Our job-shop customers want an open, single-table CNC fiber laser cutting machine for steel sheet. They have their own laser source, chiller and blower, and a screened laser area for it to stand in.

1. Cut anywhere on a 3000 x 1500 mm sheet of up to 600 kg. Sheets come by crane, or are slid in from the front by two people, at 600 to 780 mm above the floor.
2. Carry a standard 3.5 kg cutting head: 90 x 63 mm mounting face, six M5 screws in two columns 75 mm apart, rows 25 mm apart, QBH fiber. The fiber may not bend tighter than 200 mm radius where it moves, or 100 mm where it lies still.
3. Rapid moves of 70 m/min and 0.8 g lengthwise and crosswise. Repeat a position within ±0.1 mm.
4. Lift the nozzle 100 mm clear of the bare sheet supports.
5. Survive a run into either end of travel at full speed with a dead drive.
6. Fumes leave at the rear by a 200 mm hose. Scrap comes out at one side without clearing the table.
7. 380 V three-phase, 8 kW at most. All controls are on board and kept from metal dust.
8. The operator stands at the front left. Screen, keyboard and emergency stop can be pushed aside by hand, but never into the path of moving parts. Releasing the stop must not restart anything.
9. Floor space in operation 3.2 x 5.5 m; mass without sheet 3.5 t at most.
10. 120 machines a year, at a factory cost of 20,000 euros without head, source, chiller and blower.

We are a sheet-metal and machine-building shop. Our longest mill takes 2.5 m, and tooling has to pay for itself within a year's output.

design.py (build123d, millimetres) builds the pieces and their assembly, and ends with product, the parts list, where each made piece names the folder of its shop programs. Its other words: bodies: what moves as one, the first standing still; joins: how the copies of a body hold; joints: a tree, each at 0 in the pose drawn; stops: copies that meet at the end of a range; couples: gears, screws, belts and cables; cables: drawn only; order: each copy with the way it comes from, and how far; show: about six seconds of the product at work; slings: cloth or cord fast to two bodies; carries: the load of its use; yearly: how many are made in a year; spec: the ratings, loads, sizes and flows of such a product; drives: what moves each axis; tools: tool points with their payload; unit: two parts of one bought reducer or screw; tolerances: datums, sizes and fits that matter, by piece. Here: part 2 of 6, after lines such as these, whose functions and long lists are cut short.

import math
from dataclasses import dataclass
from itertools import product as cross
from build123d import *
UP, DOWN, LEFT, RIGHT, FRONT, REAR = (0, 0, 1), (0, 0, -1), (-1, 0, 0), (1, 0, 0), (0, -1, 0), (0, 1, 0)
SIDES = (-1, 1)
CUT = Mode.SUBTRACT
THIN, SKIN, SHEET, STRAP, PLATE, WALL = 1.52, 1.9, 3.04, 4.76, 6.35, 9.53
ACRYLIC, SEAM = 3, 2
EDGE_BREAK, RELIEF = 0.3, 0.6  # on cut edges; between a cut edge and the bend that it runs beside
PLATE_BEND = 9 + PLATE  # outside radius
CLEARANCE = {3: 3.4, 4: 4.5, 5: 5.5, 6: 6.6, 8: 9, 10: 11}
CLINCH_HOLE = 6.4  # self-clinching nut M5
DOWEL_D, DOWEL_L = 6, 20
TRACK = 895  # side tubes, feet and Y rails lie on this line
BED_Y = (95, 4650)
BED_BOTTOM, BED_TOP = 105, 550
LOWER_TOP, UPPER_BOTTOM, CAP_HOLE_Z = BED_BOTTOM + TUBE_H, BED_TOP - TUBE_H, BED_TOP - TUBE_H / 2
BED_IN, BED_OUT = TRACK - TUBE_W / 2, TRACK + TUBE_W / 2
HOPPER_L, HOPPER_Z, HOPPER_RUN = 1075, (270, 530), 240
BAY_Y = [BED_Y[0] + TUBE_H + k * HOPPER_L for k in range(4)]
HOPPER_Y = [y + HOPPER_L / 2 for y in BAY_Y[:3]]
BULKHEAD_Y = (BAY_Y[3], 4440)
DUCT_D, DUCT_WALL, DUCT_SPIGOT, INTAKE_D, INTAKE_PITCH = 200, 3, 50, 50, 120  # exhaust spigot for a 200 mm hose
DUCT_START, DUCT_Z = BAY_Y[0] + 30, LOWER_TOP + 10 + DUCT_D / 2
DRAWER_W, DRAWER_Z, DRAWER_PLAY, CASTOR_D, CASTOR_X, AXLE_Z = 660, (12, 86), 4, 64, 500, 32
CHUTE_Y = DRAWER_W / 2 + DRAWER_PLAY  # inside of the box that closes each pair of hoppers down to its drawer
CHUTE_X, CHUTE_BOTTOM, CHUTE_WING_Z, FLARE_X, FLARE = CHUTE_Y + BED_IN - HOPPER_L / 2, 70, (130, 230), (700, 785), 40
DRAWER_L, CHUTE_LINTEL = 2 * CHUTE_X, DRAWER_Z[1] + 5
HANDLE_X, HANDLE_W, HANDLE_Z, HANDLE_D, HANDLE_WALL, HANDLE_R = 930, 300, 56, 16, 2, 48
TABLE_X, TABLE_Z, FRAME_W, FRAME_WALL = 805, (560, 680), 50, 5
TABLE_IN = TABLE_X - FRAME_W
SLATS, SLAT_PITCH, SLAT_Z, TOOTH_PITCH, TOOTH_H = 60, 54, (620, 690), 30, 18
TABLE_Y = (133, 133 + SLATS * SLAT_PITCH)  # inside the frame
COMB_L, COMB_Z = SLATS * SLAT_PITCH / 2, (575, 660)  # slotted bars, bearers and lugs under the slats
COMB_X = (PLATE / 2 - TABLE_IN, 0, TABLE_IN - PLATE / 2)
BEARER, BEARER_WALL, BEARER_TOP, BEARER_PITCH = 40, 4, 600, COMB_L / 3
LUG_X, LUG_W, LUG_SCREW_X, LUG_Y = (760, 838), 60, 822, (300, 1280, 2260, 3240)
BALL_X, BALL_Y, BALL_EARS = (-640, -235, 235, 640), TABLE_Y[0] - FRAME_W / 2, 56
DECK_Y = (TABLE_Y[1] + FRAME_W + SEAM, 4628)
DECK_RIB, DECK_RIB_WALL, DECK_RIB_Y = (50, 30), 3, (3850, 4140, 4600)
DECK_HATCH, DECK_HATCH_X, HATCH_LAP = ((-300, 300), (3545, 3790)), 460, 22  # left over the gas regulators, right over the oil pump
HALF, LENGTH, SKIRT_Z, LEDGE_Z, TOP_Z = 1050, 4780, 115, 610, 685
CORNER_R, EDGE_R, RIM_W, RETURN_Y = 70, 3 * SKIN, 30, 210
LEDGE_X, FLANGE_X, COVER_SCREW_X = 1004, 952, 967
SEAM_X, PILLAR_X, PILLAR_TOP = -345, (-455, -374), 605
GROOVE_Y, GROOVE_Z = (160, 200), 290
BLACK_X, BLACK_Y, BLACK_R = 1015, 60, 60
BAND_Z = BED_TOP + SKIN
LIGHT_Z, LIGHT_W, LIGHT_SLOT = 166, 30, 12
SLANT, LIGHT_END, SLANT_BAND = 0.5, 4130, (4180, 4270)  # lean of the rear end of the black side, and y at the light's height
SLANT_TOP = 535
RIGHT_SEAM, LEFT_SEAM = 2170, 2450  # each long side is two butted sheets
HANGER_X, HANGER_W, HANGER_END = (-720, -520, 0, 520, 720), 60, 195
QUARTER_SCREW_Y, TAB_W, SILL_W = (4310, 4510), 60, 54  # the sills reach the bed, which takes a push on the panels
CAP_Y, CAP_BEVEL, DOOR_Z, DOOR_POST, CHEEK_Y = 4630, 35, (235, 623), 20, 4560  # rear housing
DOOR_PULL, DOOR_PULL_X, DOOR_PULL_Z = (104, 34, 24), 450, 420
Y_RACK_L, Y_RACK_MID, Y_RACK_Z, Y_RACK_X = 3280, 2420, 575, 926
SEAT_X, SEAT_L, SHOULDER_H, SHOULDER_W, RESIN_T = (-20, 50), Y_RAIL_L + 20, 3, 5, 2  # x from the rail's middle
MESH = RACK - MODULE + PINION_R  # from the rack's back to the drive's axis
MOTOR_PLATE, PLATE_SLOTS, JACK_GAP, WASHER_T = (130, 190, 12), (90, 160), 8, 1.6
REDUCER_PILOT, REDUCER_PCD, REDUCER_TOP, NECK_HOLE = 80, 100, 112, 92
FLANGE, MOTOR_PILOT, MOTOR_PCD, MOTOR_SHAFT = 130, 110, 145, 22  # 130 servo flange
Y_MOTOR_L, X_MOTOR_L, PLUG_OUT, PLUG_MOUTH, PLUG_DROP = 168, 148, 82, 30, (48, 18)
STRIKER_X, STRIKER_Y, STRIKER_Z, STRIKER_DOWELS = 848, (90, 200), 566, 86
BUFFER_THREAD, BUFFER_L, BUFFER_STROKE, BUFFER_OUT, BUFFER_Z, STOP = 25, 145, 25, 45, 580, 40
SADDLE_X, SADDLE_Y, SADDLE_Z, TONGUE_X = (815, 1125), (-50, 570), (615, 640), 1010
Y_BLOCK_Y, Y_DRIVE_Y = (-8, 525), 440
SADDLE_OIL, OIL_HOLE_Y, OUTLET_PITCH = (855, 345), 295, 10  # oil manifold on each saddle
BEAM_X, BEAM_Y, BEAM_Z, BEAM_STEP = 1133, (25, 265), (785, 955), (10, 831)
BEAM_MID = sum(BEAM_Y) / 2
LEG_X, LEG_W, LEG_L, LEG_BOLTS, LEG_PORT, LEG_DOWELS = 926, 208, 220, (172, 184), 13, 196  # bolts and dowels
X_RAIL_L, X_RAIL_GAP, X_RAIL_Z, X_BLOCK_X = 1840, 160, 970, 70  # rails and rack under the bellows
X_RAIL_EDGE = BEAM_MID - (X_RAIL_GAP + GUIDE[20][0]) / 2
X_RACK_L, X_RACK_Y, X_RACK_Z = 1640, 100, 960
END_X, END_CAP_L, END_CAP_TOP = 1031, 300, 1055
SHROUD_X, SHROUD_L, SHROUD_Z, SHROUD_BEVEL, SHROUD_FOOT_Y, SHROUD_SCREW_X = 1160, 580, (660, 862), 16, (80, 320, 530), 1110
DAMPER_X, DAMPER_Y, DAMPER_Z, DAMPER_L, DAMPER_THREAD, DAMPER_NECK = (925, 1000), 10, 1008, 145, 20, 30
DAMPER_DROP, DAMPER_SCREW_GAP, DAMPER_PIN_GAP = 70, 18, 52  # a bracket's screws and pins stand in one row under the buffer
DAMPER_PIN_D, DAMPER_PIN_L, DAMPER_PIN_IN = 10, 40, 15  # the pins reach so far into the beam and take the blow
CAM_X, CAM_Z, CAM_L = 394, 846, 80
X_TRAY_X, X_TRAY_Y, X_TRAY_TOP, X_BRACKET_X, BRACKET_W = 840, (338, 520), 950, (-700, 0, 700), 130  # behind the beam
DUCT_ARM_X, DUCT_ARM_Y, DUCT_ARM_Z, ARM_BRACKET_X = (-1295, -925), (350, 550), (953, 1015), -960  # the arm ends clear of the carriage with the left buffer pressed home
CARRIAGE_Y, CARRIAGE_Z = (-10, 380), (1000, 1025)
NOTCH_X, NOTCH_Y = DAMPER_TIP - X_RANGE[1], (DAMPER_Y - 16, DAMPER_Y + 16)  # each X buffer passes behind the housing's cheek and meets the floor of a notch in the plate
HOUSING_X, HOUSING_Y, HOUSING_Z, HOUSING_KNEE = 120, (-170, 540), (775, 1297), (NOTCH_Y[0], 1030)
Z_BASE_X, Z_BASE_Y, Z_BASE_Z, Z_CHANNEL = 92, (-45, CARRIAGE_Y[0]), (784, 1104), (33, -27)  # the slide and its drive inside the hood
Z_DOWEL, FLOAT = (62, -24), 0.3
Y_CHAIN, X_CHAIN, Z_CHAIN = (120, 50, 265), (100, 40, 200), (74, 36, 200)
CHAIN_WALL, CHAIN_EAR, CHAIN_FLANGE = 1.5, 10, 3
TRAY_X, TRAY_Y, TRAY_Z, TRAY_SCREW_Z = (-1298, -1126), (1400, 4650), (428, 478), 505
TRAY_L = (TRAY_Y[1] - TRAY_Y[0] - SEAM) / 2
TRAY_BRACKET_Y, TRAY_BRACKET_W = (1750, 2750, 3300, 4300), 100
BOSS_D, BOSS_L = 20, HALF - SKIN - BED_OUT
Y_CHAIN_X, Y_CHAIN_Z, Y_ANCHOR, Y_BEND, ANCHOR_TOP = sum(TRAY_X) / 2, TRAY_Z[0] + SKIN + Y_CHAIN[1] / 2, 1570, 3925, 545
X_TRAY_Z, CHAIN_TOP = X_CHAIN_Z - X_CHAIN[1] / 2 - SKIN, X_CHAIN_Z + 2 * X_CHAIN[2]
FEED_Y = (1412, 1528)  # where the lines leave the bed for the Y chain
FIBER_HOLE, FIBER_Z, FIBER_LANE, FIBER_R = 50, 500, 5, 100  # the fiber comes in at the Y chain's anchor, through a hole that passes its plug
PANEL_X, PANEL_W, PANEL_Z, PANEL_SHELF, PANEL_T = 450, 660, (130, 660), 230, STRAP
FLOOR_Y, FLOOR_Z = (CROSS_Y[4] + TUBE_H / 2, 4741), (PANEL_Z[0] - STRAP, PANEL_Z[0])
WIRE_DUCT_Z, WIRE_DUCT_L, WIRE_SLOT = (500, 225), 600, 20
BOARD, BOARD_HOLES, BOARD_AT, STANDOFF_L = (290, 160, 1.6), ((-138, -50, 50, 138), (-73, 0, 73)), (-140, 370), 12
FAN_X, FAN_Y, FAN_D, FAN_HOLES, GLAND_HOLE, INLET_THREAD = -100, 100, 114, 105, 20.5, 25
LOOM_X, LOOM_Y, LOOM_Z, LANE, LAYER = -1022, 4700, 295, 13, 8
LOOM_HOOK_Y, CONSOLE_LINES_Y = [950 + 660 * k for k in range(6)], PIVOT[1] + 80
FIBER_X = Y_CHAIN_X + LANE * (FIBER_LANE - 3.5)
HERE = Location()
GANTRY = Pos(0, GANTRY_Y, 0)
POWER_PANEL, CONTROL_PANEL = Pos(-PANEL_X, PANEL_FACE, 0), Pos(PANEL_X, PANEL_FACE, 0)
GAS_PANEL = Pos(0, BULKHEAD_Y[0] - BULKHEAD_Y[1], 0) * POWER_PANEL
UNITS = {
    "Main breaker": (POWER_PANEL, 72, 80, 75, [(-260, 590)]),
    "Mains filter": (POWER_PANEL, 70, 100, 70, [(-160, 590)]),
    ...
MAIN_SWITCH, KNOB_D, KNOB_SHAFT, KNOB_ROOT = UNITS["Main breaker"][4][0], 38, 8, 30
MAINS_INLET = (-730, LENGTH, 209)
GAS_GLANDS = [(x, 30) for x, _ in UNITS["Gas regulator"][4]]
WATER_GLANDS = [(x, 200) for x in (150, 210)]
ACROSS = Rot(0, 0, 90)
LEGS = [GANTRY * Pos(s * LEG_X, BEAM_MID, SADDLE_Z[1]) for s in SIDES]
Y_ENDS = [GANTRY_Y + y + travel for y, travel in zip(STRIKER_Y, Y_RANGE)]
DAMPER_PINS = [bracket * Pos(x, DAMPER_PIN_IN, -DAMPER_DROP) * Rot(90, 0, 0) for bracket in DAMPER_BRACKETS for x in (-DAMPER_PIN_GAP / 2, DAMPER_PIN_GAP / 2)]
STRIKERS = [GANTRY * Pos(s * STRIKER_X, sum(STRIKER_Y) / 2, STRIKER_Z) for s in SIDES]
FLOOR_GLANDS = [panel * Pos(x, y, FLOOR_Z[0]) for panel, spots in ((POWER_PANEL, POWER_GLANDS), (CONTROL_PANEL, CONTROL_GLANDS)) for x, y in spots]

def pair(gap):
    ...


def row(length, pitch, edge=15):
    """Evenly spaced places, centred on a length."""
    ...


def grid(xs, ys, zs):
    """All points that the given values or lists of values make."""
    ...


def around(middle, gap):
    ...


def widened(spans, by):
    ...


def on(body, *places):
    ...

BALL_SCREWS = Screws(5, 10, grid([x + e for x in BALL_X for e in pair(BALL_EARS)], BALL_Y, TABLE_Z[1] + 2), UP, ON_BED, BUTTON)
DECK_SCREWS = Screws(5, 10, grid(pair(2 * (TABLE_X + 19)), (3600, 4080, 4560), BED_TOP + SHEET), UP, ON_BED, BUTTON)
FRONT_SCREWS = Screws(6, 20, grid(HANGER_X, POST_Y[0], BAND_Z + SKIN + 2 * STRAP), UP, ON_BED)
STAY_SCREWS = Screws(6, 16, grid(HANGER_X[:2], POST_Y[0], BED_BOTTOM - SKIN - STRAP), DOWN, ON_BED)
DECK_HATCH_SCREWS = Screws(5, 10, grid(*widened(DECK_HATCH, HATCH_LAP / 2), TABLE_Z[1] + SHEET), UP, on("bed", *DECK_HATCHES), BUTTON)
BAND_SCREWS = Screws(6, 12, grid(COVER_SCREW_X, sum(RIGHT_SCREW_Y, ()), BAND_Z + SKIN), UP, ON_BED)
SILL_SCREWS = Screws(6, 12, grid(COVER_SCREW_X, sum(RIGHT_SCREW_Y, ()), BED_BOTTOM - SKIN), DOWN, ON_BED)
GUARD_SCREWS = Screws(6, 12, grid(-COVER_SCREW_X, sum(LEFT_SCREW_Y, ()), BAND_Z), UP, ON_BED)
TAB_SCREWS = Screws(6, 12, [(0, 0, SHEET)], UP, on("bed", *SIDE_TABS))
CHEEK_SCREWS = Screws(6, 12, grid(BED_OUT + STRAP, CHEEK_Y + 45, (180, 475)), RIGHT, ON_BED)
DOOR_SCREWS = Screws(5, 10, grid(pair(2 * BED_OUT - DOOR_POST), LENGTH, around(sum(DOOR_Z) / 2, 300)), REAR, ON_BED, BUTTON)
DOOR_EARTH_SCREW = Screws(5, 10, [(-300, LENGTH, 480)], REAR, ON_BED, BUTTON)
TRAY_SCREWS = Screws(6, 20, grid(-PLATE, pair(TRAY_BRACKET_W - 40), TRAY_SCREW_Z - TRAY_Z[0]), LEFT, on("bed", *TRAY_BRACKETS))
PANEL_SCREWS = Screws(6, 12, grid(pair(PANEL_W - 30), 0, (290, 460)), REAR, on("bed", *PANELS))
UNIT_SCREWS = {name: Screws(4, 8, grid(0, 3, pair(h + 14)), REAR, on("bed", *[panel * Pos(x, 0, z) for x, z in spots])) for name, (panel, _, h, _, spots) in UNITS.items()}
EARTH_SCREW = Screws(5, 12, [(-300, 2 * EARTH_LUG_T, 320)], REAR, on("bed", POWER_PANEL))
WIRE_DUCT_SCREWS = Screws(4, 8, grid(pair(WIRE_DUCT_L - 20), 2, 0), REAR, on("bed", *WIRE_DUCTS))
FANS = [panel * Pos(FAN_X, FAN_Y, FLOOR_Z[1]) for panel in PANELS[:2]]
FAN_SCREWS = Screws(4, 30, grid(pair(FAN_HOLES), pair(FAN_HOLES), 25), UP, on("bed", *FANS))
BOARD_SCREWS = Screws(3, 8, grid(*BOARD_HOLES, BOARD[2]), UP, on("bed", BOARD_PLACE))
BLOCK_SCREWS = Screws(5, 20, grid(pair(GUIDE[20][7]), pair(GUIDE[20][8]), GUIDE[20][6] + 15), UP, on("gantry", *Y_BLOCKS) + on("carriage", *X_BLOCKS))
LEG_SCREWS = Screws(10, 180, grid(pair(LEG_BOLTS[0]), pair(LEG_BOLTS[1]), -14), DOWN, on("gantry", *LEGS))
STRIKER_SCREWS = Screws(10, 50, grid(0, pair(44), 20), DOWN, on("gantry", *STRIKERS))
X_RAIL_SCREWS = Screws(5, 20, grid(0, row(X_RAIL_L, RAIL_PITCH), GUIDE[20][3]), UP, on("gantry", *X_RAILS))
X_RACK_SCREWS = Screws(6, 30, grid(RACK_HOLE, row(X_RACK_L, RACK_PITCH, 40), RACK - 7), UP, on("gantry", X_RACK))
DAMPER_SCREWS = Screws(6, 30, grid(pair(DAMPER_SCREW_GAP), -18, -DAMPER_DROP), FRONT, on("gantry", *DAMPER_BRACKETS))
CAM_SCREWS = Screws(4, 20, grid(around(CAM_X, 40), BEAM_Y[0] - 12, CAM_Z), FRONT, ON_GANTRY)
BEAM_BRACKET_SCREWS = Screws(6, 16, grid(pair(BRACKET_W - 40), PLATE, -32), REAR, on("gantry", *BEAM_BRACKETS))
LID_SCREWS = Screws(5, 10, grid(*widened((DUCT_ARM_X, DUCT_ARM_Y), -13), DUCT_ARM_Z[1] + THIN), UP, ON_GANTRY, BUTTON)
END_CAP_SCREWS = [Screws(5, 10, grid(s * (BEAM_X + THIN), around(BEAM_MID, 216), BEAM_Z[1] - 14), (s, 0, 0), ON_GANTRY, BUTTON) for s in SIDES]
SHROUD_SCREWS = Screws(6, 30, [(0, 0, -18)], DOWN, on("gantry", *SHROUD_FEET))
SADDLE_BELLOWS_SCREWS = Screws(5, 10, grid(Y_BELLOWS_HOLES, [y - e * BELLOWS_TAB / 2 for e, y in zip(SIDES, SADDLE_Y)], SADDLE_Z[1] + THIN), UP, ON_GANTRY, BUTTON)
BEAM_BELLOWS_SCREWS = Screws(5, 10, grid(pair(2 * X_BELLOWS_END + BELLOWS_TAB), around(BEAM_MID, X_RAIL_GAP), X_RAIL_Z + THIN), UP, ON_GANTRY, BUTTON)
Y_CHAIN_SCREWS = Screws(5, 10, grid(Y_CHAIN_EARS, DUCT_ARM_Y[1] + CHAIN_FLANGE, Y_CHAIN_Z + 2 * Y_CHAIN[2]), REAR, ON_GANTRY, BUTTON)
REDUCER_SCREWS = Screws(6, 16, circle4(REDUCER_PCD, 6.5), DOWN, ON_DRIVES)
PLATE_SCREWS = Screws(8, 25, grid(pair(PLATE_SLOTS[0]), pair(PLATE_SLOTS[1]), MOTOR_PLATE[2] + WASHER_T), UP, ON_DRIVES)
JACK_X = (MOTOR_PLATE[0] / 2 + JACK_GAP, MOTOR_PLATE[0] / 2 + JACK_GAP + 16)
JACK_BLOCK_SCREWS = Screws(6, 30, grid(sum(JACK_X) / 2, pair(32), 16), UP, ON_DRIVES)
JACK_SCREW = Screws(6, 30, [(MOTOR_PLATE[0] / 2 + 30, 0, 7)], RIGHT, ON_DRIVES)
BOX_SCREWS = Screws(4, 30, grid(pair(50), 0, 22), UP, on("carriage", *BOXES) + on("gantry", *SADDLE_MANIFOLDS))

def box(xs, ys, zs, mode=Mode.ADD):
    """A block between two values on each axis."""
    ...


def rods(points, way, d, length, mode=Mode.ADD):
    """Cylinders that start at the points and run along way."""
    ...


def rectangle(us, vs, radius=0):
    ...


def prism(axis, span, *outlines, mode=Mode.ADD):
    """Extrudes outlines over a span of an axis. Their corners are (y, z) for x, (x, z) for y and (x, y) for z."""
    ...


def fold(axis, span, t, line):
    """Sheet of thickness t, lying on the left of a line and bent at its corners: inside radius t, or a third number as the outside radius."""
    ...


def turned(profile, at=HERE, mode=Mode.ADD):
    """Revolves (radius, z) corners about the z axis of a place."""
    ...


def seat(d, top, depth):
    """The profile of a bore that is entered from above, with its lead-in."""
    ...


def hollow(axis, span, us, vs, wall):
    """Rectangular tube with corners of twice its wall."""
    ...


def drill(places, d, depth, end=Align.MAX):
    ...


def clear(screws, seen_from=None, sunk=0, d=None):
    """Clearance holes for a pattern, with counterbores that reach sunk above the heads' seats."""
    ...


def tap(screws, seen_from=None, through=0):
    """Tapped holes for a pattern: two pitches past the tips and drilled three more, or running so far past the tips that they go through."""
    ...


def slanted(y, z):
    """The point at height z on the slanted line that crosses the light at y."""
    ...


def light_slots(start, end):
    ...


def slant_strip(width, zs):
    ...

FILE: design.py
def make_boss():
    with BuildPart() as boss:
        rods([(0, 0, 0)], DOWN, BOSS_D, BOSS_L)
        drill([HERE], 6, 16)
        drill([HERE], 5, 19)
    return boss.part


def make_tray_block():
    with BuildPart() as block:
        box((SKIN, SKIN + BOSS_L), pair(TRAY_BRACKET_W - 20), around(TRAY_SCREW_Z - TRAY_Z[0] - 25, 80))
        tap(TRAY_SCREWS)
    return block.part


def make_fume_duct():
    """One duct under the hoppers' middle ridge; its holes lie inside the three closed chutes, and draw through the hoppers' slots and outlets."""
    with BuildPart() as duct:
        rods([(0, DUCT_START, 0)], REAR, DUCT_D, LENGTH + DUCT_SPIGOT - DUCT_START)
        rods([(0, 0, 0)], REAR, DUCT_D - 2 * DUCT_WALL, LENGTH + DUCT_SPIGOT, CUT)
        rods(grid(-DUCT_D, [y + e for y in HOPPER_Y for e in row(400, INTAKE_PITCH)], 0), RIGHT, INTAKE_D, 2 * DUCT_D, CUT)
    return duct.part


def make_duct_cap():
    with BuildPart() as cap:
        rods([(0, 0, 0)], FRONT, DUCT_D - DUCT_WALL, SHEET)
    return cap.part


HOPPER_SLOPE = math.atan2(HOPPER_Z[1] - HOPPER_Z[0], HOPPER_RUN)
HOPPER_DEPTH = HOPPER_RUN / math.cos(HOPPER_SLOPE)
HOPPER_MOUTH = [size - 2 * STRAP * math.sin(HOPPER_SLOPE) for size in (BED_IN, HOPPER_L)]


def make_hopper_plate(width, intake=False):
    """A trapezoid that hangs from its long edge."""
    with BuildPart() as plate:
        prism("z", (-STRAP, 0), [(-width / 2, 0), (HOPPER_RUN - width / 2, -HOPPER_DEPTH), (width / 2 - HOPPER_RUN, -HOPPER_DEPTH), (width / 2, 0)])
        if intake:
            prism("z", (-STRAP, 0), *[rectangle(around(x, 90), (-260, -190), 10) for x in row(400, INTAKE_PITCH)], mode=CUT)
    return plate.part


def hopper_wall(side, y, turn):
    """The place of one of a hopper's four plates; turn 0 is its rear one."""
    return Pos(side * BED_IN / 2, y, HOPPER_Z[1]) * Rot(0, 0, turn) * Pos(0, HOPPER_MOUTH[turn % 180 == 0] / 2, 0) * Rot(math.degrees(HOPPER_SLOPE), 0, 0)


CHUTE_TOP = HOPPER_Z[1] - (HOPPER_MOUTH[1] / 2 + STRAP / math.sin(HOPPER_SLOPE) - CHUTE_Y) * math.tan(HOPPER_SLOPE)  # where it meets the hoppers' outside


def make_chute_wall():
    """Spans the bed between two flanges and carries two hoppers. Its gable shuts the room round the duct, and its foot guides the drawer in between flared ends."""
    eave, (low, high) = BED_IN - CHUTE_X, CHUTE_WING_Z
    side, wing, foot = CHUTE_X + 2 * SHEET, BED_IN - 4 * SHEET, low - 6
    half = [(side, CHUTE_BOTTOM), (side, low), (wing, low), (wing, high), (side, CHUTE_TOP), (eave, CHUTE_TOP), (2, CHUTE_TOP + (eave - 2) * math.tan(HOPPER_SLOPE))]
    with BuildPart() as wall:
        fold("z", (CHUTE_BOTTOM, foot), SHEET, [(-FLARE_X[1], FLARE), (-FLARE_X[0], 0), (FLARE_X[0], 0), (FLARE_X[1], FLARE)])
        fold("z", CHUTE_WING_Z, SHEET, [(-BED_IN, FLARE), (-BED_IN, 0), (BED_IN, 0), (BED_IN, FLARE)])
        prism("y", (0, SHEET), half + [(-x, z) for x, z in half[::-1]])
        rods([(0, 0, DUCT_Z)], REAR, DUCT_D + 0.3, SHEET, CUT)
    return wall.part


def make_chute_end(bottom):
    """The right one lets the drawer pass under it; the left one reaches down as its stop."""
    with BuildPart() as end:
        box((0, SHEET), pair(2 * CHUTE_Y), (bottom, CHUTE_TOP))
    return end.part


def pan(xs, ys, zs, t):
    """A floor with four walls folded up and open corners."""
    for axis, across, along in (("x", ys, xs), ("y", xs, ys)):
        fold(axis, (along[0] + 2 * t, along[1] - 2 * t), t, [(across[0], zs[1]), (across[0], zs[0]), (across[1], zs[0]), (across[1], zs[1])])


def make_scrap_drawer():
    with BuildPart() as drawer:
        pan(pair(DRAWER_L), pair(DRAWER_W), DRAWER_Z, SHEET)
        rods(grid(pair(2 * CASTOR_X), -DRAWER_W, AXLE_Z), REAR, CLEARANCE[8], 2 * DRAWER_W, CUT)
    return drawer.part


def make_drawer_handle():
    """A bow of tube that ends a hand's breadth behind the side panel."""
    root, half = DRAWER_L / 2, HANDLE_W / 2
    with BuildPart() as handle:
        with BuildLine():
            FilletPolyline(*grid((root, HANDLE_X), -half, HANDLE_Z), *grid((HANDLE_X, root), half, HANDLE_Z), radius=HANDLE_R)
        with BuildSketch(Plane((root, -half, HANDLE_Z), z_dir=RIGHT)):
            Circle(HANDLE_D / 2)
            Circle(HANDLE_D / 2 - HANDLE_WALL, mode=CUT)
        sweep()
    return handle.part


# ================================================================ table
def make_table_side():
    with BuildPart() as tube:
        hollow("y", (TABLE_Y[0] - FRAME_W, TABLE_Y[1] + FRAME_W), pair(FRAME_W), TABLE_Z, FRAME_WALL)
    return tube.part


def make_table_end(front):
    with BuildPart() as tube:
        hollow("x", pair(2 * TABLE_IN), pair(FRAME_W), TABLE_Z, FRAME_WALL)
        if front:
            tap(BALL_SCREWS, Pos(0, BALL_Y, 0), through=FRAME_WALL)
        else:
            rods([(0, 0, TABLE_Z[0])], UP, 6.8, 2 * FRAME_WALL, CUT)  # vent
    return tube.part


def make_bearer():
    with BuildPart() as tube:
        hollow("x", pair(2 * TABLE_IN), pair(BEARER), (-BEARER, 0), BEARER_WALL)
        rods([(0, 0, -BEARER)], UP, 6.8, 2 * BEARER_WALL, CUT)  # vent
    return tube.part


def make_bearer_shield():
    """Straddles a bearer between two slotted bars, takes the beam and the slag, and is lifted off and renewed like a slat"""
    half = BEARER / 2 + 0.5 + SHEET
    with BuildPart() as shield:
        fold("x", pair(COMB_X[2] - PLATE - 14), SHEET, [(half, -20), (half, SHEET), (-half, SHEET), (-half, -20)])
    return shield.part


def make_table_lug():
    with BuildPart() as lug:
        box([x - LUG_SCREW_X for x in LUG_X], pair(LUG_W), (0, TABLE_Z[0] - BED_TOP))
        Hole(CLEARANCE[8] / 2)
    return lug.part


def make_slotted_bar():
    with BuildPart() as bar:
        box(pair(PLATE), (0, COMB_L), COMB_Z)
        prism("x", pair(PLATE), *[rectangle(around((k + 0.5) * SLAT_PITCH, SHEET + 0.6), SLAT_Z) for k in range(SLATS // 2)], mode=CUT)
        prism("x", pair(PLATE), *[rectangle(around(k * BEARER_PITCH, BEARER + 0.4), (COMB_Z[0], BEARER_TOP)) for k in range(4)], mode=CUT)
    return bar.part


def make_slat():
    half, root = TABLE_IN - 1.5, SLAT_Z[1] - TOOTH_H
    teeth = [point for x in row(2 * half, TOOTH_PITCH) for point in ((x - TOOTH_PITCH / 2, root), (x - 1, SLAT_Z[1]), (x + 1, SLAT_Z[1]))]
    with BuildPart() as slat:
        prism("y", pair(SHEET), [(-half, SLAT_Z[0]), (-half, root), *teeth, (-teeth[0][0], root), (half, root), (half, SLAT_Z[0])])
    return slat.part


def make_deck():
    half = [(TABLE_X + 30, BED_TOP + SHEET), (TABLE_X, BED_TOP + SHEET), (TABLE_X, TABLE_Z[1])]
    stop = around(Y_ENDS[1] + BUFFER_OUT + STOP / 2, STOP + 20)
    with BuildPart() as deck:
        fold("y", DECK_Y, SHEET, half + [(-x, z) for x, z in half[::-1]])
        clear(DECK_SCREWS)
        prism("z", (BED_TOP, BED_TOP + SHEET), *[rectangle(around(s * STRIKER_X, STOP + 12), stop, 3) for s in SIDES], mode=CUT)
        prism("z", (TABLE_Z[1] - SHEET, TABLE_Z[1]), *[rectangle([x + s * DECK_HATCH_X for x in DECK_HATCH[0]], DECK_HATCH[1], 20) for s in SIDES], mode=CUT)
        clear(DECK_HATCH_SCREWS, HERE, d=CLINCH_HOLE)
    return deck.part


def make_deck_rib():
    with BuildPart() as rib:
        hollow("x", pair(2 * (TABLE_X - 7)), pair(DECK_RIB[0]), (-DECK_RIB[1], 0), DECK_RIB_WALL)
    return rib.part


def make_deck_hatch():
    with BuildPart() as hatch:
        prism("z", (TABLE_Z[1], TABLE_Z[1] + SHEET), rectangle(*widened(DECK_HATCH, HATCH_LAP), 10))
        clear(DECK_HATCH_SCREWS)
    return hatch.part


def make_beam_shield():
    """A strip that can be renewed, and keeps spatter off the bed's front tube"""
    with BuildPart() as strip:
        top = FRONT_SCREWS.seats[0][2]
        prism("z", (top - STRAP, top), rectangle(pair(2 * TABLE_IN - 6), (TABLE_Y[0] + 7, BAY_Y[0]), 4))
        clear(FRONT_SCREWS)
    return strip.part


# ================================================================ front covers
def make_corner_block():
    with BuildPart() as block:
        fold("z", (SKIRT_Z + SKIN, TOP_Z - SKIN), SKIN, [(-HALF, GROOVE_Y[1]), (-HALF, 0, CORNER_R), (SEAM_X - SEAM, 0)])
        prism("y", (0, SKIN), rectangle((PILLAR_X[0] - SEAM, 0), (0, PILLAR_TOP + SEAM), 16), mode=CUT)
        prism("x", (-HALF, SKIN - HALF), rectangle((GROOVE_Y[0], 2 * GROOVE_Y[1]), (GROOVE_Z, 2 * TOP_Z), 30), mode=CUT)
    return block.part


def make_rim(side, end_x, end_y):
    """The flat strip that closes the edge of the corner block or the fascia."""
    edge, inner = side * HALF, side * (HALF - RIM_W)
    with BuildPart() as rim:
        prism("z", (0, SKIN), [(edge, end_y), (edge, 0, CORNER_R), (end_x, 0), (end_x, RIM_W), (inner, RIM_W, CORNER_R - RIM_W), (inner, end_y)])
    return rim.part


def make_fascia():
    with BuildPart() as fascia:
        fold("z", (LEDGE_Z + SEAM, TOP_Z - SKIN), SKIN, [(SEAM_X, 0), (HALF, 0, CORNER_R), (HALF, RETURN_Y)])
        prism("x", (HALF - SKIN, HALF), [(RETURN_Y, LEDGE_Z + SEAM), (RETURN_Y, TOP_Z - SKIN), (RETURN_Y - 20, TOP_Z - SKIN)], mode=CUT)
    return fascia.part


def make_fascia_hanger():
    with BuildPart() as hanger:
        fold("x", pair(HANGER_W), STRAP, [(SKIN + 2, TOP_Z - SKIN - STRAP), (RIM_W - STRAP, TOP_Z - SKIN - STRAP), (RIM_W - STRAP, BAND_Z + SKIN), (HANGER_END, BAND_Z + SKIN)])
        clear(FRONT_SCREWS)
    return hanger.part


def make_sill_stay():
    """Ties the foot of the corner block to the bed"""
    low = STAY_SCREWS.seats[0][2]
    with BuildPart() as stay:
        fold("x", pair(HANGER_W), STRAP, [(RIM_W, SKIRT_Z + 25), (RIM_W, low), (HANGER_END, low)])
        clear(STAY_SCREWS, Pos(HANGER_X[0], 0, 0))
    return stay.part


def make_front_band():
    with BuildPart() as band:
        fold("z", (BAND_Z, LEDGE_Z), SKIN, [(SEAM_X, 0), (HALF, 0, CORNER_R), (HALF, RETURN_Y)])
    return band.part


def make_soffit():
    inner = BED_IN - 5
    with BuildPart() as soffit:
        prism("z", (BAND_Z, BAND_Z + SKIN), [(-inner, RIM_W / 2), (PILLAR_X[1], RIM_W / 2), (PILLAR_X[1], SKIN), (HALF - SKIN, SKIN, CORNER_R - SKIN), (HALF - SKIN, RETURN_Y),
                                             (LEDGE_X, RETURN_Y), (LEDGE_X, BED_Y[0] + 15), (inner, BED_Y[0] + 15), (inner, HANGER_END), (-inner, HANGER_END)])
        clear(FRONT_SCREWS)
    return soffit.part


def make_light_pillar():
    left, right = PILLAR_X
    with BuildPart() as pillar:
        fold("z", (BED_BOTTOM, BED_TOP - 20), SKIN, [(left, 0), (right, 0), (right, BLACK_Y)])
        prism("y", (0, SKIN), [(left, BED_TOP - 20), (right - 5, BED_TOP - 20), (right - 5, BAND_Z, 15), (SEAM_X, BAND_Z), (SEAM_X, PILLAR_TOP), (left, PILLAR_TOP, 14)])
        prism("y", (0, SKIN), rectangle(around(sum(PILLAR_X) / 2, LIGHT_SLOT), (175, 545), 3), mode=CUT)
    return pillar.part


def make_pillar_diffuser():
    """Its head and foot are perforated in slanted rows."""
    left, right, pitch = PILLAR_X[0] + 6, PILLAR_X[1] - 11, 14
    mesh = [((left + right) / 2 + x, 0, middle + z) for middle, height in ((160, 80), (545, 108)) for k, z in enumerate(row(height, pitch / 2, 7)) for x in row(right - left - pitch * (k % 2), pitch, 7)]
    with BuildPart() as diffuser:
        prism("y", (-ACRYLIC, 0), [(left, SKIRT_Z + 5), (right, SKIRT_Z + 5), (right, BAND_Z + 6, 20), (SEAM_X - 5, BAND_Z + 6), (SEAM_X - 5, PILLAR_TOP - 6), (left, PILLAR_TOP - 6, 10)])
        rods(mesh, FRONT, 4.5, ACRYLIC, CUT)
    return diffuser.part


def make_front_panel():
    with BuildPart() as panel:
        fold("z", (BED_BOTTOM - SKIN, BED_TOP + 1), SKIN, [(PILLAR_X[1], BLACK_Y), (BLACK_X, BLACK_Y, BLACK_R), (BLACK_X, RETURN_Y)])
        prism("y", (BLACK_Y, BLACK_Y + SKIN), *light_slots(PILLAR_X[1] + 20, BLACK_X - BLACK_R - 20), mode=CUT)
    return panel.part


def make_panel_angle():
    """Hangs the black front panel on the bed, one above and one below."""
    with BuildPart() as angle:
        fold("x", pair(2 * BED_IN - 10), SKIN, [(HANGER_END, SKIN), (BLACK_Y + SKIN, SKIN), (BLACK_Y + SKIN, -30)])
        clear(FRONT_SCREWS, Pos(0, 0, BED_TOP))
    return angle.part


def make_front_diffuser():
    with BuildPart() as diffuser:
        fold("z", around(LIGHT_Z, LIGHT_W), ACRYLIC, [(PILLAR_X[1] + 1, BLACK_Y - ACRYLIC), (BLACK_X + ACRYLIC, BLACK_Y - ACRYLIC, BLACK_R + ACRYLIC), (BLACK_X + ACRYLIC, RETURN_Y)])
    return diffuser.part


# ================================================================ side and rear covers
def make_right_panel(rear):
    span = (RIGHT_SEAM, SLANT_BAND[1]) if rear else (RETURN_Y + SEAM, RIGHT_SEAM)
    with BuildPart() as panel:
        fold("y", span, SKIN, [(FLANGE_X, BED_BOTTOM - SKIN), (BLACK_X, BED_BOTTOM - SKIN, EDGE_R), (BLACK_X, BAND_Z, EDGE_R), (FLANGE_X, BAND_Z)])
        prism("x", (BLACK_X - SKIN, BLACK_X), *light_slots(span[0] + 20, min(span[1], LIGHT_END) - 20), mode=CUT)
        if rear:
            prism("x", (BLACK_X - SKIN, BLACK_X), slant_strip(LIGHT_SLOT, (LIGHT_Z + 40, SLANT_TOP - 20)), mode=CUT)
        clear(BAND_SCREWS)
        clear(SILL_SCREWS)
    return panel.part


def make_side_diffuser():
    with BuildPart() as diffuser:
        box((BLACK_X, BLACK_X + ACRYLIC), (RETURN_Y + SEAM, RIGHT_SEAM), around(LIGHT_Z, LIGHT_W))
    return diffuser.part


def make_rear_diffuser():
    low, high = around(LIGHT_Z, LIGHT_W)
    strip = slant_strip(LIGHT_W + 4, (low, SLANT_TOP))
    with BuildPart() as diffuser:
        prism("x", (BLACK_X, BLACK_X + ACRYLIC), [(RIGHT_SEAM, low), *strip[1:], slanted(LIGHT_END - LIGHT_W / 2 - 2, high), (RIGHT_SEAM, high)])
    return diffuser.part


BAND_END = slanted(SLANT_BAND[1], BAND_Z)[0]


def make_side_band(rear):
    with BuildPart() as band:
        fold("y", (RIGHT_SEAM, BAND_END) if rear else (RETURN_Y + SEAM, RIGHT_SEAM), SKIN, [(FLANGE_X, BAND_Z), (HALF, BAND_Z), (HALF, LEDGE_Z), (LEDGE_X, LEDGE_Z)])
        clear(BAND_SCREWS)
    return band.part


SLANT_PLACE = Pos(HALF, SLANT_BAND[0], LIGHT_Z) * Rot(math.degrees(math.atan(SLANT)), 0, 0)


def make_slant_band():
    """The band's leg down the rear end of the black side, drawn upright."""
    stretch = math.hypot(1, SLANT)
    width = (SLANT_BAND[1] - SLANT_BAND[0]) / stretch
    low, high = [(z - LIGHT_Z) * stretch for z in (SKIRT_Z, BAND_Z)]
    root, rise = 2 * SKIN, 0.5  # the face rises to meet the bend of the band above
    with BuildPart() as band:
        fold("z", (low, high - root * SLANT), SKIN, [(BLACK_X - HALF + 1, 0), (0, 0), (0, root)])
        prism("x", (-SKIN, 0), [(root, low), (width, low - (width - root) * SLANT), (width, high + rise - width * SLANT), (root, high + rise - root * SLANT)])
    return band.part


def side_panel(side, ledge, sill):
    """The ledge and the sill of a flush side panel, over their spans."""
    x = side * HALF
    fold("y", ledge, SKIN, [(x, LEDGE_Z - 10), (x, LEDGE_Z, EDGE_R), (side * LEDGE_X, LEDGE_Z)][::side])
    fold("y", sill, SKIN, [(x - side * SILL_W, SKIRT_Z), (x, SKIRT_Z, EDGE_R), (x, SKIRT_Z + 10)][::side])


FLAT_Z = (SKIRT_Z + EDGE_R, LEDGE_Z - EDGE_R)
TAIL_Z = (FLAT_Z[0] + RELIEF, FLAT_Z[1] - RELIEF)
TAIL = [(LENGTH, TAIL_Z[0], CORNER_R), (LENGTH, TAIL_Z[1])]


def feed_slot(wider=0):
    return rectangle((FEED_Y[0] - wider, FEED_Y[1] + wider), around(Y_CHAIN_Z, 44 + 2 * wider), 8 + wider)


def make_left_front_panel():
    span = (GROOVE_Y[1] + SEAM + 2 * SKIN, LEFT_SEAM)
    with BuildPart() as panel:
        prism("x", (-HALF, SKIN - HALF), rectangle(span, FLAT_Z))
        side_panel(-1, span, span)
        fold("z", FLAT_Z, SKIN, [(-HALF, span[0] + 10), (-HALF, GROOVE_Y[1] + SEAM), (40 - HALF, GROOVE_Y[1] + SEAM)])
        prism("x", (-HALF, SKIN - HALF), feed_slot(), mode=CUT)
        prism("z", (SKIRT_Z, SKIRT_Z + SKIN), rectangle((20 - HALF, -TRACK), around(CONSOLE_LINES_Y, 50), 8), mode=CUT)  # the console's lines hang free in this notch
        clear(TRAY_SCREWS, HERE)
    return panel.part


def make_left_rear_panel():
    with BuildPart() as panel:
        prism("x", (-HALF, SKIN - HALF), [(LEFT_SEAM, TAIL_Z[0]), *TAIL, (LEFT_SEAM, TAIL_Z[1])])
        side_panel(-1, (LEFT_SEAM, CAP_Y - SEAM), (LEFT_SEAM, CHEEK_Y))
        clear(TRAY_SCREWS, HERE)
    return panel.part


def make_quarter_panel():
    foot, knee = slanted(SLANT_BAND[1] + 2 * SEAM, TAIL_Z[0]), slanted(SLANT_BAND[1] + 2 * SEAM, BAND_Z)
    with BuildPart() as panel:
        prism("x", (HALF - SKIN, HALF), [foot, *TAIL, (knee[0], TAIL_Z[1]), knee])
        side_panel(1, (knee[0], CAP_Y - SEAM), (foot[0], CHEEK_Y))
    return panel.part


def make_guard_strip(rear):
    """Hangs a left panel on the bed, and parts the pinion's way from the loom and from fingers below"""
    span = (LEFT_SEAM, CHEEK_Y - 10) if rear else (RETURN_Y, LEFT_SEAM)
    with BuildPart() as strip:
        fold("y", span, SKIN, [(-FLANGE_X, BAND_Z), (SKIN - HALF, BAND_Z), (SKIN - HALF, BAND_Z - 22)])
        clear(GUARD_SCREWS)
    return strip.part


def make_side_tab():
    reach = HALF - SKIN - COVER_SCREW_X
    with BuildPart() as tab:
        fold("y", pair(TAB_W), SHEET, [(reach, -35), (reach, SHEET), (FLANGE_X - COVER_SCREW_X, SHEET)])
        clear(TAB_SCREWS)
    return tab.part


HOOD_HALF = HALF - SKIN - 1
CAP_LINE = [(LENGTH, DOOR_Z[1] + SEAM), (LENGTH, TOP_Z - CAP_BEVEL, EDGE_R), (LENGTH - CAP_BEVEL, TOP_Z, EDGE_R), (CAP_Y, TOP_Z, EDGE_R), (CAP_Y, LEDGE_Z + SEAM)]
CAP_INSIDE = [(LENGTH - SKIN, TOP_Z - CAP_BEVEL - 1, 5), (LENGTH - CAP_BEVEL - 1, TOP_Z - SKIN, 5), (CAP_Y + SKIN, TOP_Z - SKIN, 5)]


def make_rear_cap():
    with BuildPart() as cap:
        fold("x", pair(2 * HALF), SKIN, CAP_LINE)
        for s in SIDES:  # shuts the cabinet behind the bellows
            box((s * (TABLE_X - SHEET), s * (BED_OUT - 1)), (CAP_Y, CAP_Y + SKIN), (BED_TOP + 1, CAP_LINE[-1][1]))
    return cap.part


def make_cap_end():
    with BuildPart() as end:
        prism("x", pair(SKIN), [(LENGTH - SKIN, LEDGE_Z + SEAM), *CAP_INSIDE, (CAP_Y + SKIN, LEDGE_Z + SEAM)])
    return end.part


def make_rear_skirt():
    with BuildPart() as skirt:
        fold("x", pair(2 * HOOD_HALF), SKIN, [(LENGTH - CORNER_R - 20, SKIRT_Z), (LENGTH, SKIRT_Z, CORNER_R), (LENGTH, DOOR_Z[0] - SEAM)])
        rods([MAINS_INLET], FRONT, INLET_THREAD + 0.5, SKIN, CUT)
    return skirt.part


def loom_window(wider=0):
    return rectangle(*widened((around(LOOM_Y, 70), (LOWER_TOP, UPPER_BOTTOM)), wider), 10 + wider)


def make_rear_cheek():
    with BuildPart() as cheek:
        prism("x", pair(STRAP), [(CHEEK_Y, SKIRT_Z + SKIN), (LENGTH - SKIN, SKIRT_Z + SKIN, CORNER_R - SKIN), *CAP_INSIDE, (CAP_Y + SKIN, BED_TOP - 20), (CHEEK_Y, BED_TOP - 20)])
        box(pair(STRAP), (BULKHEAD_Y[1], CHEEK_Y), (LOWER_TOP - 30, UPPER_BOTTOM + 30))  # shuts the cabinet between the side tubes
        prism("x", pair(STRAP), loom_window(), mode=CUT)
        clear(CHEEK_SCREWS, Pos(BED_OUT + STRAP / 2, 0, 0))
    return cheek.part

def make_door_post():
    with BuildPart() as post:
        box(pair(DOOR_POST), (LENGTH - SKIN - DOOR_POST, LENGTH - SKIN), (DOOR_Z[0] + 15, DOOR_Z[1] - 15))
        tap(DOOR_SCREWS, Pos(BED_OUT - DOOR_POST / 2, 0, 0))
    return post.part


def make_rear_door():
    with BuildPart() as door:
        fold("x", pair(2 * BED_OUT - 10), SKIN, [(LENGTH - 20, DOOR_Z[0]), (LENGTH, DOOR_Z[0]), (LENGTH, DOOR_Z[1]), (LENGTH - 20, DOOR_Z[1])])
        box(pair(2 * HOOD_HALF), (LENGTH - SKIN, LENGTH), *widened([DOOR_Z], -2 * SKIN - RELIEF))
        rods([(0, LENGTH, DUCT_Z)], FRONT, DUCT_D + 4, SKIN, CUT)
        rods([(MAIN_SWITCH[0] - PANEL_X, LENGTH, MAIN_SWITCH[1])], FRONT, KNOB_D + 2, SKIN, CUT)  # main switch
        prism("y", (LENGTH - SKIN, LENGTH), *[rectangle(around(s * PANEL_X + x, 6), (520, 580), 2) for s in SIDES for x in row(390, 15)], mode=CUT)  # the fans' air leaves here
        prism("y", (LENGTH - SKIN, LENGTH), *[rectangle(around(s * DOOR_PULL_X, DOOR_PULL[0] + 0.3), around(DOOR_PULL_Z, DOOR_PULL[1] + 0.3), 4) for s in SIDES], mode=CUT)
        clear(DOOR_SCREWS)
        clear(DOOR_EARTH_SCREW)
    return door.part


# ================================================================ chain tray of the bed
def make_y_tray(front):
    with BuildPart() as tray:
        fold("y", (0, TRAY_L), SKIN, [(TRAY_X[0], TRAY_Z[1]), (TRAY_X[0], TRAY_Z[0]), (TRAY_X[1], TRAY_Z[0]), (TRAY_X[1], TRAY_Z[1])])
        if front:
            box((TRAY_X[1] - 3 * SKIN, TRAY_X[1]), (0, FEED_Y[1] - TRAY_Y[0]), TRAY_Z, CUT)
    return tray.part


def make_tray_bracket():
    with BuildPart() as bracket:
        fold("y", pair(TRAY_BRACKET_W), PLATE, [(TRAY_X[0] + HALF + 10, -PLATE), (0, -PLATE, PLATE_BEND), (0, TRAY_SCREW_Z - TRAY_Z[0] + 15)])
        clear(TRAY_SCREWS)
    return bracket.part


def make_chain_anchor(chain, foot=0):
    """The fork that a chain's end is screwed to; the lines are laid in from its open side."""
    width, height, _ = chain
    with BuildPart() as plate:
        prism("y", (-STRAP, 0), rectangle(pair(width + 4 * CHAIN_EAR - 4), (-height / 2 - foot, height / 2 + 6), 2))
        prism("y", (-STRAP, 0), rectangle(pair(width - 6), (5 - height / 2, height), 3), mode=CUT)
        rods(grid(pair(width + 2 * CHAIN_EAR), 0, 0), FRONT, 5, STRAP, CUT)
    return plate.part


def make_anchor_hood():
    span = (TRAY_Y[0] + 2 * SKIN + RELIEF, Y_ANCHOR - 10)
    with BuildPart() as hood:
        fold("y", span, SKIN, [(TRAY_X[1], TRAY_Z[1]), (TRAY_X[1], ANCHOR_TOP), (TRAY_X[0], ANCHOR_TOP), (TRAY_X[0], TRAY_Z[1])])
        fold("x", *widened([TRAY_X], -2 * SKIN - RELIEF), SKIN, [(span[1], ANCHOR_TOP), (TRAY_Y[0], ANCHOR_TOP), (TRAY_Y[0], TRAY_Z[0] + SKIN)])
        rods([(FIBER_X, TRAY_Y[0], FIBER_Z)], REAR, FIBER_HOLE, SKIN, CUT)
    return hood.part


def make_loom_hook():
    """Carries the lines behind the left panels, which are tied to it"""
    with BuildPart() as hook:
        fold("y", pair(30), SHEET, [(10 - HALF, UPPER_BOTTOM), (10 - HALF, LOWER_TOP), (45 - BED_OUT, LOWER_TOP)])
    return hook.part


# ================================================================ panels in the rear bay
def make_panel(panel):
    with BuildPart() as plate:
        if panel is GAS_PANEL:
            fold("x", pair(PANEL_W), PANEL_T, [(-PANEL_T, PANEL_Z[1]), (-PANEL_T, PANEL_Z[0]), (PANEL_SHELF, PANEL_Z[0])])
            rods([(x, y, PANEL_Z[0]) for x, y in GAS_GLANDS + WATER_GLANDS], UP, GLAND_HOLE, PANEL_T, CUT)
        else:
            prism("y", (-PANEL_T, 0), rectangle(pair(PANEL_W), (WIRE_DUCT_Z[1] - 30, PANEL_Z[1]), 3))
            tap(WIRE_DUCT_SCREWS, panel, through=1)
        clear(PANEL_SCREWS)
        for name, unit in UNITS.items():
            if unit[0] is panel:
                tap(UNIT_SCREWS[name], panel, through=1)
        if panel is POWER_PANEL:
            tap(EARTH_SCREW, through=1)
        if panel is CONTROL_PANEL:
            drill(BOARD_SCREWS.places(panel), 4.2, 2 * STANDOFF_L)
    return plate.part


def make_cabinet_floor():
    """The fans draw through filters under it and keep the cabinet above the room's pressure."""
    half = [(BED_IN - 3 * STRAP, FLOOR_Y[0]), (BED_IN - 3 * STRAP, BED_Y[1] + 1), (BED_OUT - 1, BED_Y[1] + 1), (BED_OUT - 1, FLOOR_Y[1])]
    with BuildPart() as floor:
        prism("z", FLOOR_Z, half + [(-x, y) for x, y in half[::-1]])
        fold("y", (FLOOR_Y[0], BED_Y[1] - 4), STRAP, [(-BED_IN, FLOOR_Z[0] + 35), (-BED_IN, FLOOR_Z[0]), (BED_IN, FLOOR_Z[0]), (BED_IN, FLOOR_Z[0] + 35)])
        grille = [rectangle(around(fan.position.X + x, 8), around(fan.position.Y, round(math.sqrt(FAN_D ** 2 - 4 * x ** 2))), 3) for fan in FANS for x in row(FAN_D, 13, 10)]
        prism("z", FLOOR_Z, *grille, mode=CUT)
        tap(FAN_SCREWS, HERE, through=1)
        drill(FLOOR_GLANDS, GLAND_HOLE, STRAP, Align.MIN)
    return floor.part


def make_breakout_board():
    with BuildPart() as board:
        box(pair(BOARD[0]), pair(BOARD[1]), (0, BOARD[2]))
        clear(BOARD_SCREWS, d=3.2)
    return board.part


# ================================================================ gantry
# Each joint is located by a round dowel and clocked by a diamond pin, whose lands stand square to the line between them
PINNED = [(leg * end, LEG_DOWELS) for leg in LEGS for end in (Rot(0, 180, 0), Pos(0, 0, BEAM_Z[0] - SADDLE_Z[1]))]
PINNED += [(striker * Pos(0, 0, SADDLE_Z[0] - STRIKER_Z), STRIKER_DOWELS) for striker in STRIKERS]
GANTRY_DOWELS = [face * Pos(0, y, 0) for face, gap in PINNED for y in pair(gap)]
Z_DOWELS = [GANTRY * Pos(x, Z_DOWEL[1], z) * Rot(turn, 0, 0) * ACROSS for z, turn in zip(Z_BASE_Z, (180, 0)) for x in pair(2 * Z_DOWEL[0])]
PINS = on("gantry", *GANTRY_DOWELS) + on("carriage", *Z_DOWELS)
SADDLE_OUTLINE = [(SADDLE_X[0], SADDLE_Y[0], 4), (TONGUE_X, SADDLE_Y[0], 4), (TONGUE_X, 20, 12), (SADDLE_X[1], 20, 8), (SADDLE_X[1], SADDLE_Y[1], 8), (SADDLE_X[0], SADDLE_Y[1], 4)]
SADDLE_WINDOW = rectangle(around(LEG_X + 15, 110), around(BEAM_MID, 140), 15)


def dowel_holes(places=GANTRY_DOWELS, seen_from=GANTRY):
    drill([seen_from.inverse() * place for place in places], DOWEL_D, DOWEL_L + 2, Align.CENTER)


def make_right_saddle():
    with BuildPart() as saddle:
        prism("z", SADDLE_Z, SADDLE_OUTLINE)
        prism("z", SADDLE_Z, SADDLE_WINDOW, mode=CUT)
        rods([(Y_RACK_X + MESH, Y_DRIVE_Y, SADDLE_Z[0])], UP, NECK_HOLE, SADDLE_Z[1] - SADDLE_Z[0], CUT)
        clear(BLOCK_SCREWS, GANTRY, sunk=10)
        clear(LEG_SCREWS, GANTRY, sunk=11)
        clear(SHROUD_SCREWS, GANTRY, sunk=7)
        for screws in (PLATE_SCREWS, JACK_BLOCK_SCREWS, STRIKER_SCREWS):
            tap(screws, GANTRY, through=14)
        tap(SADDLE_BELLOWS_SCREWS)
        tap(BOX_SCREWS, GANTRY)
        rods(grid([SADDLE_OIL[0] + k * OUTLET_PITCH for k in (-1, 0, 1)], OIL_HOLE_Y, SADDLE_Z[0]), UP, CLEARANCE[6], SADDLE_Z[1] - SADDLE_Z[0], CUT)
        dowel_holes()
    return saddle.part


def make_left_saddle():
    with BuildPart() as saddle:
        mirror(make_right_saddle(), Plane.YZ)
    return saddle.part


LEG_OUTLINE = rectangle(pair(LEG_W), pair(LEG_L), 4)
LEG_QUARTER = [(98, 80, 4), (74, 80, 10), (74, 104, 4), (10, 104, 4), (10, 88, 8)]
LEG_HALF = LEG_QUARTER + [(-x, y, r) for x, y, r in LEG_QUARTER[::-1]]
LEG_VOID = LEG_HALF + [(-x, -y, r) for x, y, r in LEG_HALF]


def make_leg():
    """A slice of a hollow extrusion with a bolt port in each corner."""
    height = BEAM_Z[0] - SADDLE_Z[1]
    with BuildPart() as leg:
        prism("z", (0, height), LEG_OUTLINE)
        prism("z", (0, height), LEG_VOID, mode=CUT)
        clear(LEG_SCREWS, d=LEG_PORT)
        drill([Pos(point) for point in grid(0, pair(LEG_DOWELS), (0, height))], DOWEL_D, DOWEL_L + 2, Align.CENTER)
    return leg.part


def beam_section(over=0, under=0):
    """The beam's outline, with stock over its three seats and under its floor as it is extruded. The rack and the front rail lie against shoulders."""
    start, end = around(BEAM_MID + X_RAIL_GAP / 2, 26)
    top = [(end, BEAM_Z[1]), (end, X_RAIL_Z + over), (start, X_RAIL_Z + over), (start, BEAM_Z[1])]
    for edge, width, z in ((X_RACK_Y, 19, X_RACK_Z), (X_RAIL_EDGE, 23, X_RAIL_Z)):
        step = [] if over else [(edge, z), (edge, z + SHOULDER_H)]
        top += [(edge + width, BEAM_Z[1]), (edge + width, z + over), *step, (edge - SHOULDER_W, z + SHOULDER_H), (edge - SHOULDER_W, BEAM_Z[1])]
    set_back = BEAM_Y[0] + BEAM_STEP[0]
    return [(set_back, BEAM_Z[0] - under), (BEAM_Y[1], BEAM_Z[0] - under), (BEAM_Y[1], BEAM_Z[1], 2), *top, (BEAM_Y[0], BEAM_Z[1], 2), (BEAM_Y[0], BEAM_STEP[1], 2), (set_back, BEAM_STEP[1] - 4, 2)]


# Three cells, parted by two webs that run from the rail seats to the middle of the floor
BEAM_CELLS = [
    [(64, 792, 3), (136, 792, 3), (58, 946, 3), (46, 946, 3), (46, 924, 3), (30, 908, 3), (30, 864, 3), (40, 854, 3), (40, 820, 3), (64, 820, 6)],
    [(145, 789, 4), (226, 947, 3), (120, 947, 3), (116, 942, 3), (100, 942, 3), (96, 947, 3), (64, 947, 3)],
    [(154, 792, 3), (226, 792, 3), (226, 820, 6), (260, 820, 3), (260, 896, 3), (245, 911, 3), (245, 946, 3), (232, 946, 3)],
]


def make_beam():
    with BuildPart() as beam:
        prism("x", pair(2 * BEAM_X), beam_section())
        prism("x", pair(2 * BEAM_X), *BEAM_CELLS, mode=CUT)
        for screws in (X_RAIL_SCREWS, LEG_SCREWS, DAMPER_SCREWS, CAM_SCREWS, BEAM_BRACKET_SCREWS, BEAM_BELLOWS_SCREWS, *END_CAP_SCREWS):
            tap(screws, GANTRY)
        tap(X_RACK_SCREWS, GANTRY, through=8)
        dowel_holes()
        drill([GANTRY.inverse() * pin * Pos(0, 0, -1) for pin in DAMPER_PINS], DAMPER_PIN_D, DAMPER_PIN_L, Align.MIN)
    return beam.part


def make_striker():
    with BuildPart() as striker:
        box(pair(25), pair(STRIKER_Y[1] - STRIKER_Y[0]), (0, SADDLE_Z[0] - STRIKER_Z))
        clear(STRIKER_SCREWS, sunk=20)
        dowel_holes(seen_from=STRIKERS[0])
    return striker.part


def make_motor_plate():
    width, length, t = MOTOR_PLATE
    with BuildPart() as plate:
        prism("z", (0, t), rectangle(pair(width), pair(length), 6))
        turned(seat(REDUCER_PILOT, t, t), mode=CUT)
        clear(REDUCER_SCREWS, sunk=7)
        with BuildSketch():
            with GridLocations(*PLATE_SLOTS, 2, 2):
                SlotCenterToCenter(10, CLEARANCE[8])
        extrude(amount=t, mode=CUT)
    return plate.part


def make_jack_block():
    with BuildPart() as block:
        box(JACK_X, pair(50), (0, 16))
        clear(JACK_BLOCK_SCREWS)
        tap(JACK_SCREW, through=1)
    return block.part


def make_damper_bracket():
    edge = (DAMPER_X[1] - DAMPER_X[0]) / 2
    half = [(edge, -98, 3), (edge, -29, 3), (DAMPER_NECK / 2, -29, 7), (DAMPER_NECK / 2, DAMPER_THREAD / 2 + 7, 3)]
    with BuildPart() as bracket:
        prism("y", (-30, 0), half + [(-x, z, r) for x, z, r in half[::-1]])
        rods([(-edge, DAMPER_Y - BEAM_Y[0], 0)], RIGHT, DAMPER_THREAD, 2 * edge, CUT)
        clear(DAMPER_SCREWS, sunk=12)
        rods(grid(pair(DAMPER_PIN_GAP), 0, -DAMPER_DROP), FRONT, DAMPER_PIN_D, DAMPER_PIN_L, CUT)
    return bracket.part


def make_home_cam():
    with BuildPart() as cam:
        box(around(CAM_X, CAM_L), (BEAM_Y[0] - 20, BEAM_Y[0]), around(CAM_Z, 25))
        clear(CAM_SCREWS, sunk=8)
    return cam.part


def make_beam_bracket():
    with BuildPart() as bracket:
        fold("x", pair(BRACKET_W), PLATE, [(X_TRAY_Y[1] - BEAM_Y[1] - 10, 0), (0, 0, PLATE_BEND), (0, -46)])
        clear(BEAM_BRACKET_SCREWS)
    return bracket.part


def make_x_tray():
    with BuildPart() as tray:
        fold("x", pair(2 * X_TRAY_X), SKIN, [(X_TRAY_Y[0], X_TRAY_TOP), (X_TRAY_Y[0], X_TRAY_Z), (X_TRAY_Y[1], X_TRAY_Z), (X_TRAY_Y[1], X_TRAY_TOP)])
    return tray.part


def make_chain_arm():
    """The trough that takes the lines from the Y chain, over the left motor, to the X tray."""
    (front, rear), (floor, top) = DUCT_ARM_Y, DUCT_ARM_Z
    with BuildPart() as arm:
        fold("x", DUCT_ARM_X, THIN, [(front + 24, top), (front, top), (front, floor), (rear, floor), (rear, top), (rear - 24, top)])
        prism("y", (rear - THIN, rear), rectangle(around(Y_CHAIN_X, Y_CHAIN[0] - 4), around(Y_CHAIN_Z + 2 * Y_CHAIN[2], 38), 4), mode=CUT)
        prism("z", (floor, floor + THIN), rectangle((-1115, -1055), around(Y_DRIVE_Y + PLUG_OUT, 26), 8), mode=CUT)
        clear(Y_CHAIN_SCREWS, d=CLINCH_HOLE)
        clear(LID_SCREWS, d=CLINCH_HOLE)
    return arm.part


def make_chain_arm_lid():
    with BuildPart() as lid:
        fold("y", DUCT_ARM_Y, THIN, [(DUCT_ARM_X[1], DUCT_ARM_Z[1] + THIN), (DUCT_ARM_X[0] - 2 * THIN, DUCT_ARM_Z[1] + THIN), (DUCT_ARM_X[0] - 2 * THIN, DUCT_ARM_Z[0])])
        clear(LID_SCREWS)
    return lid.part


def make_right_end_cap():
    outer, bottom = BEAM_X + THIN, SHROUD_Z[1] + 1
    with BuildPart() as cap:
        fold("z", (bottom, END_CAP_TOP - 2 * THIN - RELIEF), THIN, [(END_X, 0), (outer, 0), (outer, END_CAP_L), (END_X, END_CAP_L)])
        fold("y", *widened([(0, END_CAP_L)], -2 * THIN - RELIEF), THIN, [(outer, bottom), (outer, END_CAP_TOP), (END_X, END_CAP_TOP)])
        clear(END_CAP_SCREWS[1])
    return cap.part


def make_left_end_cap():
    with BuildPart() as cap:
        mirror(make_right_end_cap(), Plane.YZ)
    return cap.part


SHROUD_HALF = [(END_X - SHROUD_X, -SHROUD_L / 2), (-SHROUD_BEVEL, -SHROUD_L / 2), (0, SHROUD_BEVEL - SHROUD_L / 2)]
SHROUD_LINE = SHROUD_HALF + [(x, -y) for x, y in SHROUD_HALF[::-1]]


def make_shroud():
    with BuildPart() as shroud:
        fold("z", (SHROUD_Z[0], SHROUD_Z[1] - THIN), THIN, SHROUD_LINE)
    return shroud.part


def make_shroud_lid():
    """Closes the shroud round the beam and the motor."""
    beam, motor, inner = BEAM_X + 1 - SHROUD_X, Y_RACK_X + MESH + FLANGE / 2 + 8 - SHROUD_X, END_X - SHROUD_X
    ys = [y - SHROUD_L / 2 for y in (SHROUD_L - 30, Y_DRIVE_Y - 75, BEAM_Y[1] + 2, BEAM_Y[0] - 2)]
    with BuildPart() as lid:
        prism("z", pair(THIN), SHROUD_LINE + [(inner, ys[0]), (motor, ys[0], 5), (motor, ys[1], 5), (inner, ys[1]), (inner, ys[2]), (beam, ys[2], 1), (beam, ys[3], 1), (inner, ys[3])])
    return lid.part


def make_shroud_foot():
    with BuildPart() as foot:
        box((-12, SHROUD_X - THIN - SHROUD_SCREW_X), pair(15), (0, 30))
        tap(SHROUD_SCREWS)
    return foot.part


# ================================================================ carriage and Z slide
CARRIAGE_X = HOUSING_X - THIN
NOTCH = [(CARRIAGE_X, NOTCH_Y[0], 3), (NOTCH_X, NOTCH_Y[0], 7), (NOTCH_X, NOTCH_Y[1], 7), (CARRIAGE_X, NOTCH_Y[1], 3)]
CARRIAGE_HALF = [(Z_BASE_X + 8, CARRIAGE_Y[0], 7), (Z_BASE_X + 8, -42, 3), (CARRIAGE_X, -42, 3), *NOTCH, (CARRIAGE_X, CARRIAGE_Y[1], 6)]
CARRIAGE_OUTLINE = CARRIAGE_HALF + [(-x, y, r) for x, y, r in CARRIAGE_HALF[::-1]]
